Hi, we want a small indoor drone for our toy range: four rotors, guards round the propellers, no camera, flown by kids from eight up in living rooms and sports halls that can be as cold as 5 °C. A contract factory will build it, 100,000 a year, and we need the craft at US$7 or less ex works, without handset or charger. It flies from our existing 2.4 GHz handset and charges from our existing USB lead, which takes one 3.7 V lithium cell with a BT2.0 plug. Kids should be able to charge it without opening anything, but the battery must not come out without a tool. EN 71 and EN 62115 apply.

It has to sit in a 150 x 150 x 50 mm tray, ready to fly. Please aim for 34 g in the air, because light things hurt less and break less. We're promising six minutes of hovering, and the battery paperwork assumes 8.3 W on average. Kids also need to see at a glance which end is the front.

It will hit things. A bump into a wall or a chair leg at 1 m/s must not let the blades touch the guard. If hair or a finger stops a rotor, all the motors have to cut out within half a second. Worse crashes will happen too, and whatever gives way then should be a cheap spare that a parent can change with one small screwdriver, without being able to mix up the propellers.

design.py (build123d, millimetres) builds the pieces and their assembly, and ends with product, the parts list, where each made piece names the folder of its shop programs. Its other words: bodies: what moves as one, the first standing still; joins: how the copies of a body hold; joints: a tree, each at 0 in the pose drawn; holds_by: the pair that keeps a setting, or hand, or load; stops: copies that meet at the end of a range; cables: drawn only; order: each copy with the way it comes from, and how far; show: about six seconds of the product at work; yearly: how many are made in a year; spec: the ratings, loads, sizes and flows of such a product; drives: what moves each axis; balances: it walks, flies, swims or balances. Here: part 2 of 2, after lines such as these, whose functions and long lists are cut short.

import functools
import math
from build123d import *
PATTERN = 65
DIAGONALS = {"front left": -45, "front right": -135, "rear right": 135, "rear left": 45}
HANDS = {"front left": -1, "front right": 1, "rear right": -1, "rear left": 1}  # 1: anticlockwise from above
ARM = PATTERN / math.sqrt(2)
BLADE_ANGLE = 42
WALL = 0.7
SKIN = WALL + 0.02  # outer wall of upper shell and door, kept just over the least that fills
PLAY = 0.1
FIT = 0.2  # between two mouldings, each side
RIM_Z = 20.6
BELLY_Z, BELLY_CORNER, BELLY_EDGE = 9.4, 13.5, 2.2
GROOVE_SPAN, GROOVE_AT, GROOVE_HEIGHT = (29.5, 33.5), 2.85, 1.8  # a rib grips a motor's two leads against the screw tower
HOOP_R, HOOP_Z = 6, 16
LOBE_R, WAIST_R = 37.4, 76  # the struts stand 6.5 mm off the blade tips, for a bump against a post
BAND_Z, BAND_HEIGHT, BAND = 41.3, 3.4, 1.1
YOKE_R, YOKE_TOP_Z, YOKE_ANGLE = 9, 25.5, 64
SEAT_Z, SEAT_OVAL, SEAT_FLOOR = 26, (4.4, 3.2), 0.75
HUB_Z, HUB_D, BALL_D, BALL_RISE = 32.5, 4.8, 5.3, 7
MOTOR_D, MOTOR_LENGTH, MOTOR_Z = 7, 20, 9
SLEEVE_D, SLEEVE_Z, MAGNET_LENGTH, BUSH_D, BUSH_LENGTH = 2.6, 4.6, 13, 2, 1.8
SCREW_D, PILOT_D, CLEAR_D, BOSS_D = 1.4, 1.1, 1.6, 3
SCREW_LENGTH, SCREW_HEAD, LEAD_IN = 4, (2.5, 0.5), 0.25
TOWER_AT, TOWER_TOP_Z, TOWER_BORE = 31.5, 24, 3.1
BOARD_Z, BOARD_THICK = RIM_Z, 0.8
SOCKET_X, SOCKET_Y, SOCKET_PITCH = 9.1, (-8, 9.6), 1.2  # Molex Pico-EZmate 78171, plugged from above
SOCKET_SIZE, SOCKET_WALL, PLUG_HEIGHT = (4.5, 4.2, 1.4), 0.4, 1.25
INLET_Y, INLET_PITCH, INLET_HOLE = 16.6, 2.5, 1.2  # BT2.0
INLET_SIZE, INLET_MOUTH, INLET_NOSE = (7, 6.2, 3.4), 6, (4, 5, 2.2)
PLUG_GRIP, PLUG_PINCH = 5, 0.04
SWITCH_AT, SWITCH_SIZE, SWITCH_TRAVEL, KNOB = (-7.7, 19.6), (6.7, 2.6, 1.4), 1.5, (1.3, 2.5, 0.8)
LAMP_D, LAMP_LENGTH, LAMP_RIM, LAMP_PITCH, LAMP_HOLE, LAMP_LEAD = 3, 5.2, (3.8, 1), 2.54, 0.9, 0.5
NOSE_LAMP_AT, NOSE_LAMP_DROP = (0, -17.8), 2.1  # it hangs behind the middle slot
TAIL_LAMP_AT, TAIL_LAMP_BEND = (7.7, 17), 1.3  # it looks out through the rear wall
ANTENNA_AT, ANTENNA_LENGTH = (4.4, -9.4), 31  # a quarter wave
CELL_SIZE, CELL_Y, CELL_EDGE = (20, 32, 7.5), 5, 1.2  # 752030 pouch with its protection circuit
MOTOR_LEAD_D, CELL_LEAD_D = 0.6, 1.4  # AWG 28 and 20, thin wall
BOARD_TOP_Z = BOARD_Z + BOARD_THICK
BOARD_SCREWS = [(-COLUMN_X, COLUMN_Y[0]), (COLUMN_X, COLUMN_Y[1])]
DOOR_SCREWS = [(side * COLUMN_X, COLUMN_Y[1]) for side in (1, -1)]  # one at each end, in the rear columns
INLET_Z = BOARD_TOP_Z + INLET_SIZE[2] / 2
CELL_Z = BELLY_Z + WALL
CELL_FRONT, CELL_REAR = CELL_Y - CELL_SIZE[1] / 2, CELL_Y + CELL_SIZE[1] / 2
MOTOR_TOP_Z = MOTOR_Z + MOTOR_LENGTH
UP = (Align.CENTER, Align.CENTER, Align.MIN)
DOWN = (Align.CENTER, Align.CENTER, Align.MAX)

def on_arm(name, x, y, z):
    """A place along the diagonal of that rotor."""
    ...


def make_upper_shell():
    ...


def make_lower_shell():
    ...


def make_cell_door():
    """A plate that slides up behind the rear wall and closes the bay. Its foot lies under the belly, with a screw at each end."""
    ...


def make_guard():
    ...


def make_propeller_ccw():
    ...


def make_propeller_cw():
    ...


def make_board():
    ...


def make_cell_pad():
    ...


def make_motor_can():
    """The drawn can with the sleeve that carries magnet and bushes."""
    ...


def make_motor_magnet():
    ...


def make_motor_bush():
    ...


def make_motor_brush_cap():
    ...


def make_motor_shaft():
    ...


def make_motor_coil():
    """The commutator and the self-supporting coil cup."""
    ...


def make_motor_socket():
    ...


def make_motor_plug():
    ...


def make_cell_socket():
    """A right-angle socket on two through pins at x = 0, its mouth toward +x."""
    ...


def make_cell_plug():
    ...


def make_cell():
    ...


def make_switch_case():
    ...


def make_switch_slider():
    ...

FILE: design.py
def lamp_body():
    """A 3 mm LED without its leads, shining along z."""
    with BuildPart() as body:
        Cylinder(LAMP_D / 2, LAMP_LENGTH, align=UP)
        fillet(body.edges().sort_by(Axis.Z)[-1], LAMP_D / 2 - PLAY)
        Cylinder(LAMP_RIM[0] / 2, LAMP_RIM[1], align=UP)
    return body.part


def make_nose_lamp():
    """It stands off the board on straight leads."""
    body = lamp_body()
    with BuildPart() as lamp:
        add(body)
        with GridLocations(0, LAMP_PITCH, 1, 2):
            Box(LAMP_LEAD, LAMP_LEAD, NOSE_LAMP_DROP + BOARD_THICK + 0.6, align=DOWN)
    return lamp.part


def make_tail_lamp():
    """It lies on the board along y, its leads bent down."""
    body, rise = lamp_body(), LAMP_RIM[0] / 2
    with BuildPart() as lamp:
        with Locations((0, TAIL_LAMP_BEND, rise)):
            add(body, rotation=(-90, 0, 0))
        with Locations((0, 0, rise + LAMP_LEAD / 2)):
            with GridLocations(LAMP_PITCH, 0, 2, 1):
                Box(LAMP_LEAD, LAMP_LEAD, rise + BOARD_THICK + 0.8, align=DOWN)
                Box(LAMP_LEAD, TAIL_LAMP_BEND + FIT, LAMP_LEAD, align=(Align.CENTER, Align.MIN, Align.MAX))
    return lamp.part


def make_screw():
    """Thin-head, blunt-ended and thread-forming: twice its diameter of full thread lies in each boss."""
    head_d, head_height = SCREW_HEAD
    with BuildPart() as part:
        Cylinder(head_d / 2, head_height, align=UP)
        fillet(part.edges().sort_by(Axis.Z)[-1], 0.4 * head_height)
        with Locations((0, 0, head_height)):
            for turn in (0, 90):
                Box(1.4, 0.35, 0.7 * head_height, rotation=(0, 0, turn), align=DOWN, mode=Mode.SUBTRACT)
        Cylinder(SCREW_D / 2, SCREW_LENGTH, align=DOWN)
        chamfer(part.edges().sort_by(Axis.Z)[0], (SCREW_D - PILOT_D) / 2)
    return part.part


def on_socket(name, x=0, y=0, z=0):
    """A place at that rotor's socket on the board, x pointing the way its leads leave."""
    toward = on_arm(name, 1, 0, 0).position
    return Location((math.copysign(SOCKET_X, toward.X), SOCKET_Y[toward.Y > 0], BOARD_TOP_Z), 0 if toward.X > 0 else 180) * Pos(x, y, z)


def on_rotor(name):
    return Location((*tuple(on_arm(name, ARM, 0, 0).position)[:2], HUB_Z), -HANDS[name] * BLADE_ANGLE)


if __name__ == "__main__":
    can, magnet, bush, brush_cap = make_motor_can(), make_motor_magnet(), make_motor_bush(), make_motor_brush_cap()
    shaft, coil = make_motor_shaft(), make_motor_coil()
    motor_socket, motor_plug = make_motor_socket(), make_motor_plug()
    screw = make_screw()
    flip = Rot(180, 0, 0)
    assembly = Compound(children=[
        Location() * make_upper_shell(),  # Upper shell-1
        Location() * make_lower_shell(),  # Lower shell-1
        Location() * make_cell_door(),  # Cell door-1
        Location() * make_guard(),  # Guard-1
        on_rotor("front left") * make_propeller_cw(),  # Front propeller CW-1
        on_rotor("front right") * make_propeller_ccw(),  # Front propeller CCW-1
        on_rotor("rear right") * make_propeller_cw(),  # Rear propeller CW-1
        on_rotor("rear left") * make_propeller_ccw(),  # Rear propeller CCW-1
        *[on_arm(name, ARM, 0, MOTOR_Z) * can for name in DIAGONALS],  # Motor can
        *[on_arm(name, ARM, 0, MOTOR_Z + SLEEVE_Z) * magnet for name in DIAGONALS],  # Motor magnet
        *[on_arm(name, ARM, 0, z) * bush for z in (MOTOR_Z + SLEEVE_Z, MOTOR_TOP_Z - BUSH_LENGTH) for name in DIAGONALS],  # Motor bush
        *[on_arm(name, ARM, 0, MOTOR_Z) * brush_cap for name in DIAGONALS],  # Motor brush cap
        *[on_arm(name, ARM, 0, MOTOR_Z) * shaft for name in DIAGONALS],  # Motor shaft
        *[on_arm(name, ARM, 0, MOTOR_Z) * coil for name in DIAGONALS],  # Motor coil
        Pos(0, 0, BOARD_Z) * make_board(),  # Control board-1
        *[on_socket(name) * motor_socket for name in DIAGONALS],  # Motor socket
        *[on_socket(name) * motor_plug for name in DIAGONALS],  # Motor plug
        Location((0, INLET_Y, BOARD_TOP_Z), 90) * make_cell_socket(),  # Cell socket-1
        Location((0, INLET_Y + INLET_MOUTH, INLET_Z), 90) * make_cell_plug(),  # Cell plug-1
        Pos(*SWITCH_AT, BOARD_TOP_Z) * make_switch_case(),  # Switch case-1
        Pos(*SWITCH_AT, BOARD_TOP_Z) * Pos(-SWITCH_TRAVEL / 2, 0, SWITCH_SIZE[2] / 2) * make_switch_slider(),  # Switch slider-1
        Pos(*TAIL_LAMP_AT, BOARD_TOP_Z) * make_tail_lamp(),  # Red lamp-1
        Pos(*NOSE_LAMP_AT, BOARD_Z - NOSE_LAMP_DROP) * flip * make_nose_lamp(),  # Green lamp-1
        Pos(0, CELL_Y, CELL_Z) * make_cell(),  # Cell-1
        Pos(0, CELL_FRONT, CELL_Z + CELL_SIZE[2] / 2) * Rot(90, 0, 0) * make_cell_pad(),  # Cell pad-1
        *[on_arm(name, TOWER_AT, 0, TOWER_TOP_Z - WALL) * flip * screw for name in DIAGONALS],  # Shell screw
        *[Pos(x, y, BOARD_TOP_Z) * screw for x, y in BOARD_SCREWS],  # Board screw
        *[Pos(x, y, BELLY_Z - SKIN) * flip * screw for x, y in DOOR_SCREWS],  # Door screw
        *[on_arm(name, ARM + YOKE_R + SEAT_FLOOR, 0, SEAT_Z) * Rot(0, 90, 0) * screw for name in DIAGONALS],  # Guard screw
    ])


# ---------------------------------------------------------------- leads

def rounded(vector):
    return [round(v, 2) for v in vector]


def motor_lead(name, side):
    """From the brush cap, up inside the bowed rib, through the groove in the arm's floor, and round to the plug."""
    y, groove, run_z = side * MOTOR_LEAD_D / 2, -HANDS[name] * GROOVE_AT, RIM_Z + MOTOR_LEAD_D / 2 + FIT
    inward, up = (-1, 0, 0), (0, 0, 1)
    way = [((ARM - 1.9, y, MOTOR_Z), (0, 0, -1)), ((ARM - 3.75, y, MOTOR_Z - 1.85), inward), ((ARM - 5.6, y, MOTOR_Z), up),
           ((ARM - 4.4, y, HOOP_Z - 1), up), ((ARM - 4.4, y, run_z - 2), up), ((ARM - 6.4, y, run_z), inward),
           ((GROOVE_SPAN[1], groove + y, run_z), inward), ((GROOVE_SPAN[0], groove + y, run_z), inward)]
    mouth = on_socket(name, SOCKET_SIZE[0] / 2, side * SOCKET_PITCH / 2, SOCKET_WALL + PLUG_HEIGHT / 2).position
    return [*(["frame", rounded(on_arm(name, *at).position), rounded(on_arm(name, *toward).position)] for at, toward in way),
            ["frame", rounded(mouth), [-math.copysign(1, mouth.X), 0, 0]]]


def cell_lead(side):
    """From the cell's rear end out through the door's notch, and in a half turn up into the plug."""
    low, back = CELL_Z + CELL_SIZE[2] / 2, INLET_Y + INLET_MOUTH + PLUG_GRIP
    x, radius, turn_y = side * INLET_PITCH / 2, (INLET_Z - low) / 2, back + 1
    way = [((x, CELL_REAR, low), (0, 1, 0)), ((x, turn_y, low), (0, 1, 0)), ((x, turn_y + radius, low + radius), (0, 0, 1)),
           ((x, turn_y, INLET_Z), (0, -1, 0)), ((x, back, INLET_Z), (0, -1, 0))]
    return [["frame", rounded(at), list(toward)] for at, toward in way]


def antenna():
    x, y = ANTENNA_AT
    rise = 4
    way = [((x, y, BOARD_TOP_Z), (0, 0, 1)), ((x, y - rise, BOARD_TOP_Z + rise), (0, -1, 0)), ((x - 3, y - rise - 3, BOARD_TOP_Z + rise), (-1, 0, 0)),
           ((x - 3 - ANTENNA_LENGTH + (rise + 3) * math.pi / 2, y - rise - 3, BOARD_TOP_Z + rise), (-1, 0, 0))]
    return [["frame", rounded(at), list(toward)] for at, toward in way]


# Two motors are sold for each direction. With 0.9 ohm and 0.77 mN m/A one gives 0.7 mN m for good (1 A). Its propeller asks 0.58 mN m
# at 16,000 rpm in hover. Full throttle is the controller's limit of 1.5 A, which takes 3.1 V at the motor: 21,500 rpm and 1.05 mN m,
# 71 g of thrust in all, 1.8 times the weight.
MOTOR = "coreless brushed motor 720, 7 x 20, 3.7 V 1.5 A, 45000 rpm without load, knurled shaft end"
SCREW = {"bought": f"thin-head thread-forming screw {SCREW_D} x {SCREW_LENGTH}", "material": "steel", "finish": "blackened steel", "grams": 0.06,
         "threads": [{"male": True, "d": SCREW_D, "pitch": -0.45, "from": [0, 0, 0], "to": [0, 0, -SCREW_LENGTH]}]}
SWITCH = "slide switch MSK-12C02 with 2.5 mm knob, SPDT 12 V 50 mA"
ROTORS = dict(zip(DIAGONALS, ("Front propeller CW-1", "Front propeller CCW-1", "Rear propeller CW-1", "Rear propeller CCW-1")))
NUMBERS = {name: k + 1 for k, name in enumerate(DIAGONALS)}
LEAD_COLOURS = {-1: ("red", "blue"), 1: ("white", "black")}


def copies(piece, count=4):
    return [f"{piece}-{k + 1}" for k in range(count)]


def outward(name):
    return rounded(on_arm(name, 1, 0, 0).position)


def spin(turns):
    return {f"{name} rotor": HANDS[name] * 360 * n for name, n in zip(DIAGONALS, turns)}


product = {
    "name": "Nano quadcopter with guard ring",
    "yearly": 100000,
    "balances": True,
    "pieces": {
        "Upper shell": {"folder": "upper_shell", "material": "PP", "finish": "#3c3c3e plastic"},  # impact copolymer
        "Lower shell": {"folder": "lower_shell", "material": "PP", "finish": "#3c3c3e plastic"},  # impact copolymer
        "Cell door": {"folder": "cell_door", "material": "PP", "finish": "#3c3c3e plastic"},
        "Guard": {"folder": "guard", "material": "PA6", "finish": "#3c3c3e plastic"},  # nylon bears about twice the knock of PP
        "Front propeller CW": {"folder": "propeller_cw", "material": "PP", "finish": "#a8a8a8 plastic"},
        "Front propeller CCW": {"folder": "propeller_ccw", "material": "PP", "finish": "#a8a8a8 plastic"},
        "Rear propeller CW": {"folder": "propeller_cw", "material": "PP", "finish": "#3c3c3e plastic"},
        "Rear propeller CCW": {"folder": "propeller_ccw", "material": "PP", "finish": "#3c3c3e plastic"},
        "Control board": {"folder": "control_board", "material": "FR4", "finish": "green plastic"},
        "Cell pad": {"folder": "cell_pad", "material": "foam", "finish": "black foam"},  # self-adhesive EVA
        "Motor can": {"bought": MOTOR, "material": "steel", "finish": "chrome", "grams": 1.2},
        "Motor magnet": {"bought": MOTOR, "material": "steel", "finish": "steel", "grams": 1.3},
        "Motor bush": {"bought": MOTOR, "material": "sintered bronze", "finish": "bronze", "grams": 0.025},
        "Motor brush cap": {"bought": MOTOR, "material": "PA6", "finish": "black plastic", "grams": 0.1},  # its two brushes are metal
        "Motor shaft": {"bought": MOTOR, "material": "stainless steel 420", "finish": "steel", "grams": 0.16},
        "Motor coil": {"bought": MOTOR, "material": "copper", "finish": "copper", "grams": 0.39},
        "Motor socket": {"bought": "socket Molex Pico-EZmate 78171-0002, 2 pins, 3 A", "material": "PA6", "finish": "black plastic", "grams": 0.03},
        "Motor plug": {"bought": "plug Molex Pico-EZmate 78172-0002, 2 pins, 3 A", "material": "PA6", "finish": "black plastic", "grams": 0.02},
        "Cell socket": {"bought": "flight-pack socket BT2.0, right angle, 2 gold banana pins, 9 A", "material": "PA6", "finish": "white plastic", "grams": 0.2},
        "Cell plug": {"bought": "flight-pack plug BT2.0, 2 pins, 9 A", "material": "PA6", "finish": "white plastic", "grams": 0.2},
        "Switch case": {"bought": SWITCH, "material": "steel", "finish": "steel", "grams": 0.06},
        "Switch slider": {"bought": SWITCH, "material": "PA6", "finish": "black plastic", "grams": 0.01},
        "Red lamp": {"bought": "red LED lamp 3 mm, diffused, right-angle leads, 2 V 20 mA", "material": "epoxy", "finish": "red plastic", "grams": 0.07},
        "Green lamp": {"bought": "green LED lamp 3 mm, diffused, 2.1 V 20 mA", "material": "epoxy", "finish": "green plastic", "grams": 0.07},
        # the thermistor belongs to the cell's own protection circuit, and has no lead to the board
        "Cell": {"bought": "lithium polymer cell 752030, 3.7 V 250 mAh 30C, with protection circuit and thermistor", "finish": "aluminium", "grams": 7.2},
        "Shell screw": SCREW,
        "Board screw": SCREW,
        "Door screw": SCREW,
        "Guard screw": SCREW,
    },
    "bodies": {
        "frame": ["Lower shell-1"],
        **{f"{name} rotor": [f"Motor shaft-{n}", f"Motor coil-{n}", ROTORS[name]] for name, n in NUMBERS.items()},
        "switch": ["Switch slider-1"],
    },
    "joins": [
        *([ROTORS[name], f"Motor shaft-{n}", "press"] for name, n in NUMBERS.items()),
        *([can, shell, "press"] for can in copies("Motor can") for shell in ("Upper shell-1", "Lower shell-1")),
        # the plugs hold by their own contacts and locks, and come out again
        *([f"Motor plug-{n}", f"Motor socket-{n}", "press"] for n in NUMBERS.values()),
        ["Cell plug-1", "Cell socket-1", "press"],
        *([part, "Control board-1", "solder"] for part in (*copies("Motor socket"), "Cell socket-1", "Switch case-1", "Red lamp-1", "Green lamp-1")),
        ["Cell pad-1", "Cell-1", "glue"],
    ],
    "joints": [
        *({"name": f"{name} rotor", "type": "hinge", "on": "frame", "moves": f"{name} rotor",
           "at": rounded(on_arm(name, ARM, 0, MOTOR_TOP_Z).position), "axis": [0, 0, 1]} for name in DIAGONALS),
        {"name": "power switch", "type": "slide", "on": "frame", "moves": "switch", "at": [*SWITCH_AT, BOARD_TOP_Z + SWITCH_SIZE[2] / 2],
         "axis": [1, 0, 0], "range": [0, SWITCH_TRAVEL], "holds_by": ["Switch slider-1", "Switch case-1"]},
    ],
    "stops": [{"joint": "power switch", "at": at, "between": ["Switch slider-1", "Switch case-1"]} for at in (0, SWITCH_TRAVEL)],
    "drives": [{"joint": f"{name} rotor", "by": [f"Motor can-{n}", f"Motor coil-{n}"], "rated": 0.0007, "peak": 0.00105, "speed": 21500 * 6, "brake": False}
               for name, n in NUMBERS.items()],
    # Rails: VBAT, 3.0 to 4.2 V, from the cell through J5 (9 A) to the main switch Q5 (35 A); the cell's own circuit cuts a short.
    #   VSW behind Q5 feeds all else: 2.2 A in hover, and 6 A at full throttle against the cell's 7.5 A.
    #   +3V0 from U4 on VSW, 65 mA. SW1 carries only the current of Q5's gate resistor, 0.04 mA.
    # Motors: front left J1 / Q1, front right J2 / Q2, rear right J3 / Q3, rear left J4 / Q4; each through a 3 A plug and two AWG 28 leads,
    #   on a low-side CSD17313Q2 (5 A) with a Schottky diode and a 30 milliohm shunt of its own. There are no brakes and no encoders.
    # Pulsing: U1 switches the motors at 120 kHz, so that the current in their coreless coils flows without gaps; the limits below need that.
    # Current limit: U1 reads the four shunts every millisecond, ramps each motor up from rest, and holds it to 1.5 A at any cell voltage;
    #   unchecked, a fresh cell would drive 2.2 A. U1 takes a motor's volts from its duty and the cell's divider. A motor that takes over
    #   0.7 A at under 1.6 V an amp for 0.2 s is blocked, warm or cold and on any cell, and all four are cut.
    # Sensors: gyroscope and accelerometer U2 on I2C and the cell's divider on PA0, both on the board. Radio U3 on SPI, with the wire antenna.
    # Stop: SW1 opens Q5, which takes the supply from motors and controller alike. The cell's plug is outside, and pulls out by hand.
    # Lamps: green at the nose and red at the tail, 10 mA each from U1; they flash for pairing, a low cell or a blocked rotor.
    # The antenna is a quarter-wave wire, and its far end is free.
    # Charging: the cell's plug goes into the USB charging lead, which holds the charger and its lamp and is left out like the handset.
    #   The cell may stay in the bay meanwhile, or be changed behind its door.
    "cables": [
        *({"d": MOTOR_LEAD_D, "finish": f"{colour} plastic", "through": motor_lead(name, side)}
          for name in DIAGONALS for side, colour in zip((-1, 1), LEAD_COLOURS[HANDS[name]])),
        *({"d": CELL_LEAD_D, "finish": f"{colour} plastic", "through": cell_lead(side)} for side, colour in ((-1, "red"), (1, "black"))),
        {"d": MOTOR_LEAD_D, "finish": "grey plastic", "through": antenna()},
    ],
    # The craft is built upright in the lower shell. Each motor goes in with its leads in the cage's open slot, and they are pressed into the
    # arm's groove and plugged in before the upper shell covers them. Each plug comes on the leads of its motor or cell
    "order": [
        {"put": ["Lower shell-1"]},
        *({"put": [f"Motor can-{n}", f"Motor magnet-{n}", f"Motor bush-{n}", f"Motor bush-{n + 4}", f"Motor brush cap-{n}",
                   f"Motor shaft-{n}", f"Motor coil-{n}"], "from": [0, 0, 1], "travel": 25} for n in NUMBERS.values()),
        {"group": "board", "steps": [
            {"put": ["Control board-1"]},
            {"put": ["Switch case-1", "Switch slider-1"], "from": [0, 0, 1], "travel": 10},
            {"put": [*copies("Motor socket"), "Cell socket-1", "Red lamp-1"], "from": [0, 0, 1], "travel": 10},
            {"put": ["Green lamp-1"], "from": [0, 0, -1], "travel": 10}]},
        {"put": ["@board"], "from": [0, 0, 1], "travel": 25},
        {"put": copies("Board screw", 2), "from": [0, 0, 1], "travel": 20},
        {"put": copies("Motor plug"), "from": [0, 0, 1], "travel": 20},
        {"put": ["Upper shell-1"], "from": [0, 0, 1], "travel": 25},
        {"put": copies("Shell screw"), "from": [0, 0, -1], "travel": 30},
        {"put": ["Guard-1"], "from": [0, 0, 1], "travel": 25},
        *({"put": [f"Guard screw-{n}"], "from": outward(name), "travel": 40} for name, n in NUMBERS.items()),
        {"group": "cell", "steps": [{"put": ["Cell-1"]}, {"put": ["Cell pad-1"], "from": [0, -1, 0], "travel": 10}]},
        {"put": ["@cell"], "from": [0, 1, 0], "travel": 85},
        {"put": ["Cell door-1"], "from": [0, 0, -1], "travel": 25},
        {"put": copies("Door screw", 2), "from": [0, 0, -1], "travel": 20},
        {"put": ["Cell plug-1"], "from": [0, 1, 0], "travel": 10},
        {"put": list(ROTORS.values()), "from": [0, 0, 1], "travel": 20},
    ],
    "show": [
        {"move": {"power switch": SWITCH_TRAVEL}, "light": True, "seconds": 0.6},
        {"move": spin((1, 1, 1, 1)), "seconds": 1.2},  # spin up
        {"move": spin((4, 4, 4, 4)), "seconds": 1.4, "steady": True},  # climb
        {"move": spin((6, 6, 7, 7)), "seconds": 1, "steady": True},  # pitch forward
        {"move": spin((9, 8, 9, 10)), "seconds": 1, "steady": True},  # roll
        {"move": spin((12, 10, 12, 12)), "seconds": 1, "steady": True},  # yaw
    ],
    "spec": {"size": [PATTERN + 2 * LOBE_R, PATTERN + 2 * LOBE_R, BAND_Z + BAND_HEIGHT], "grams": 34, "volts": 3.7, "watts": 8.3, "run_hours": 0.1},
}
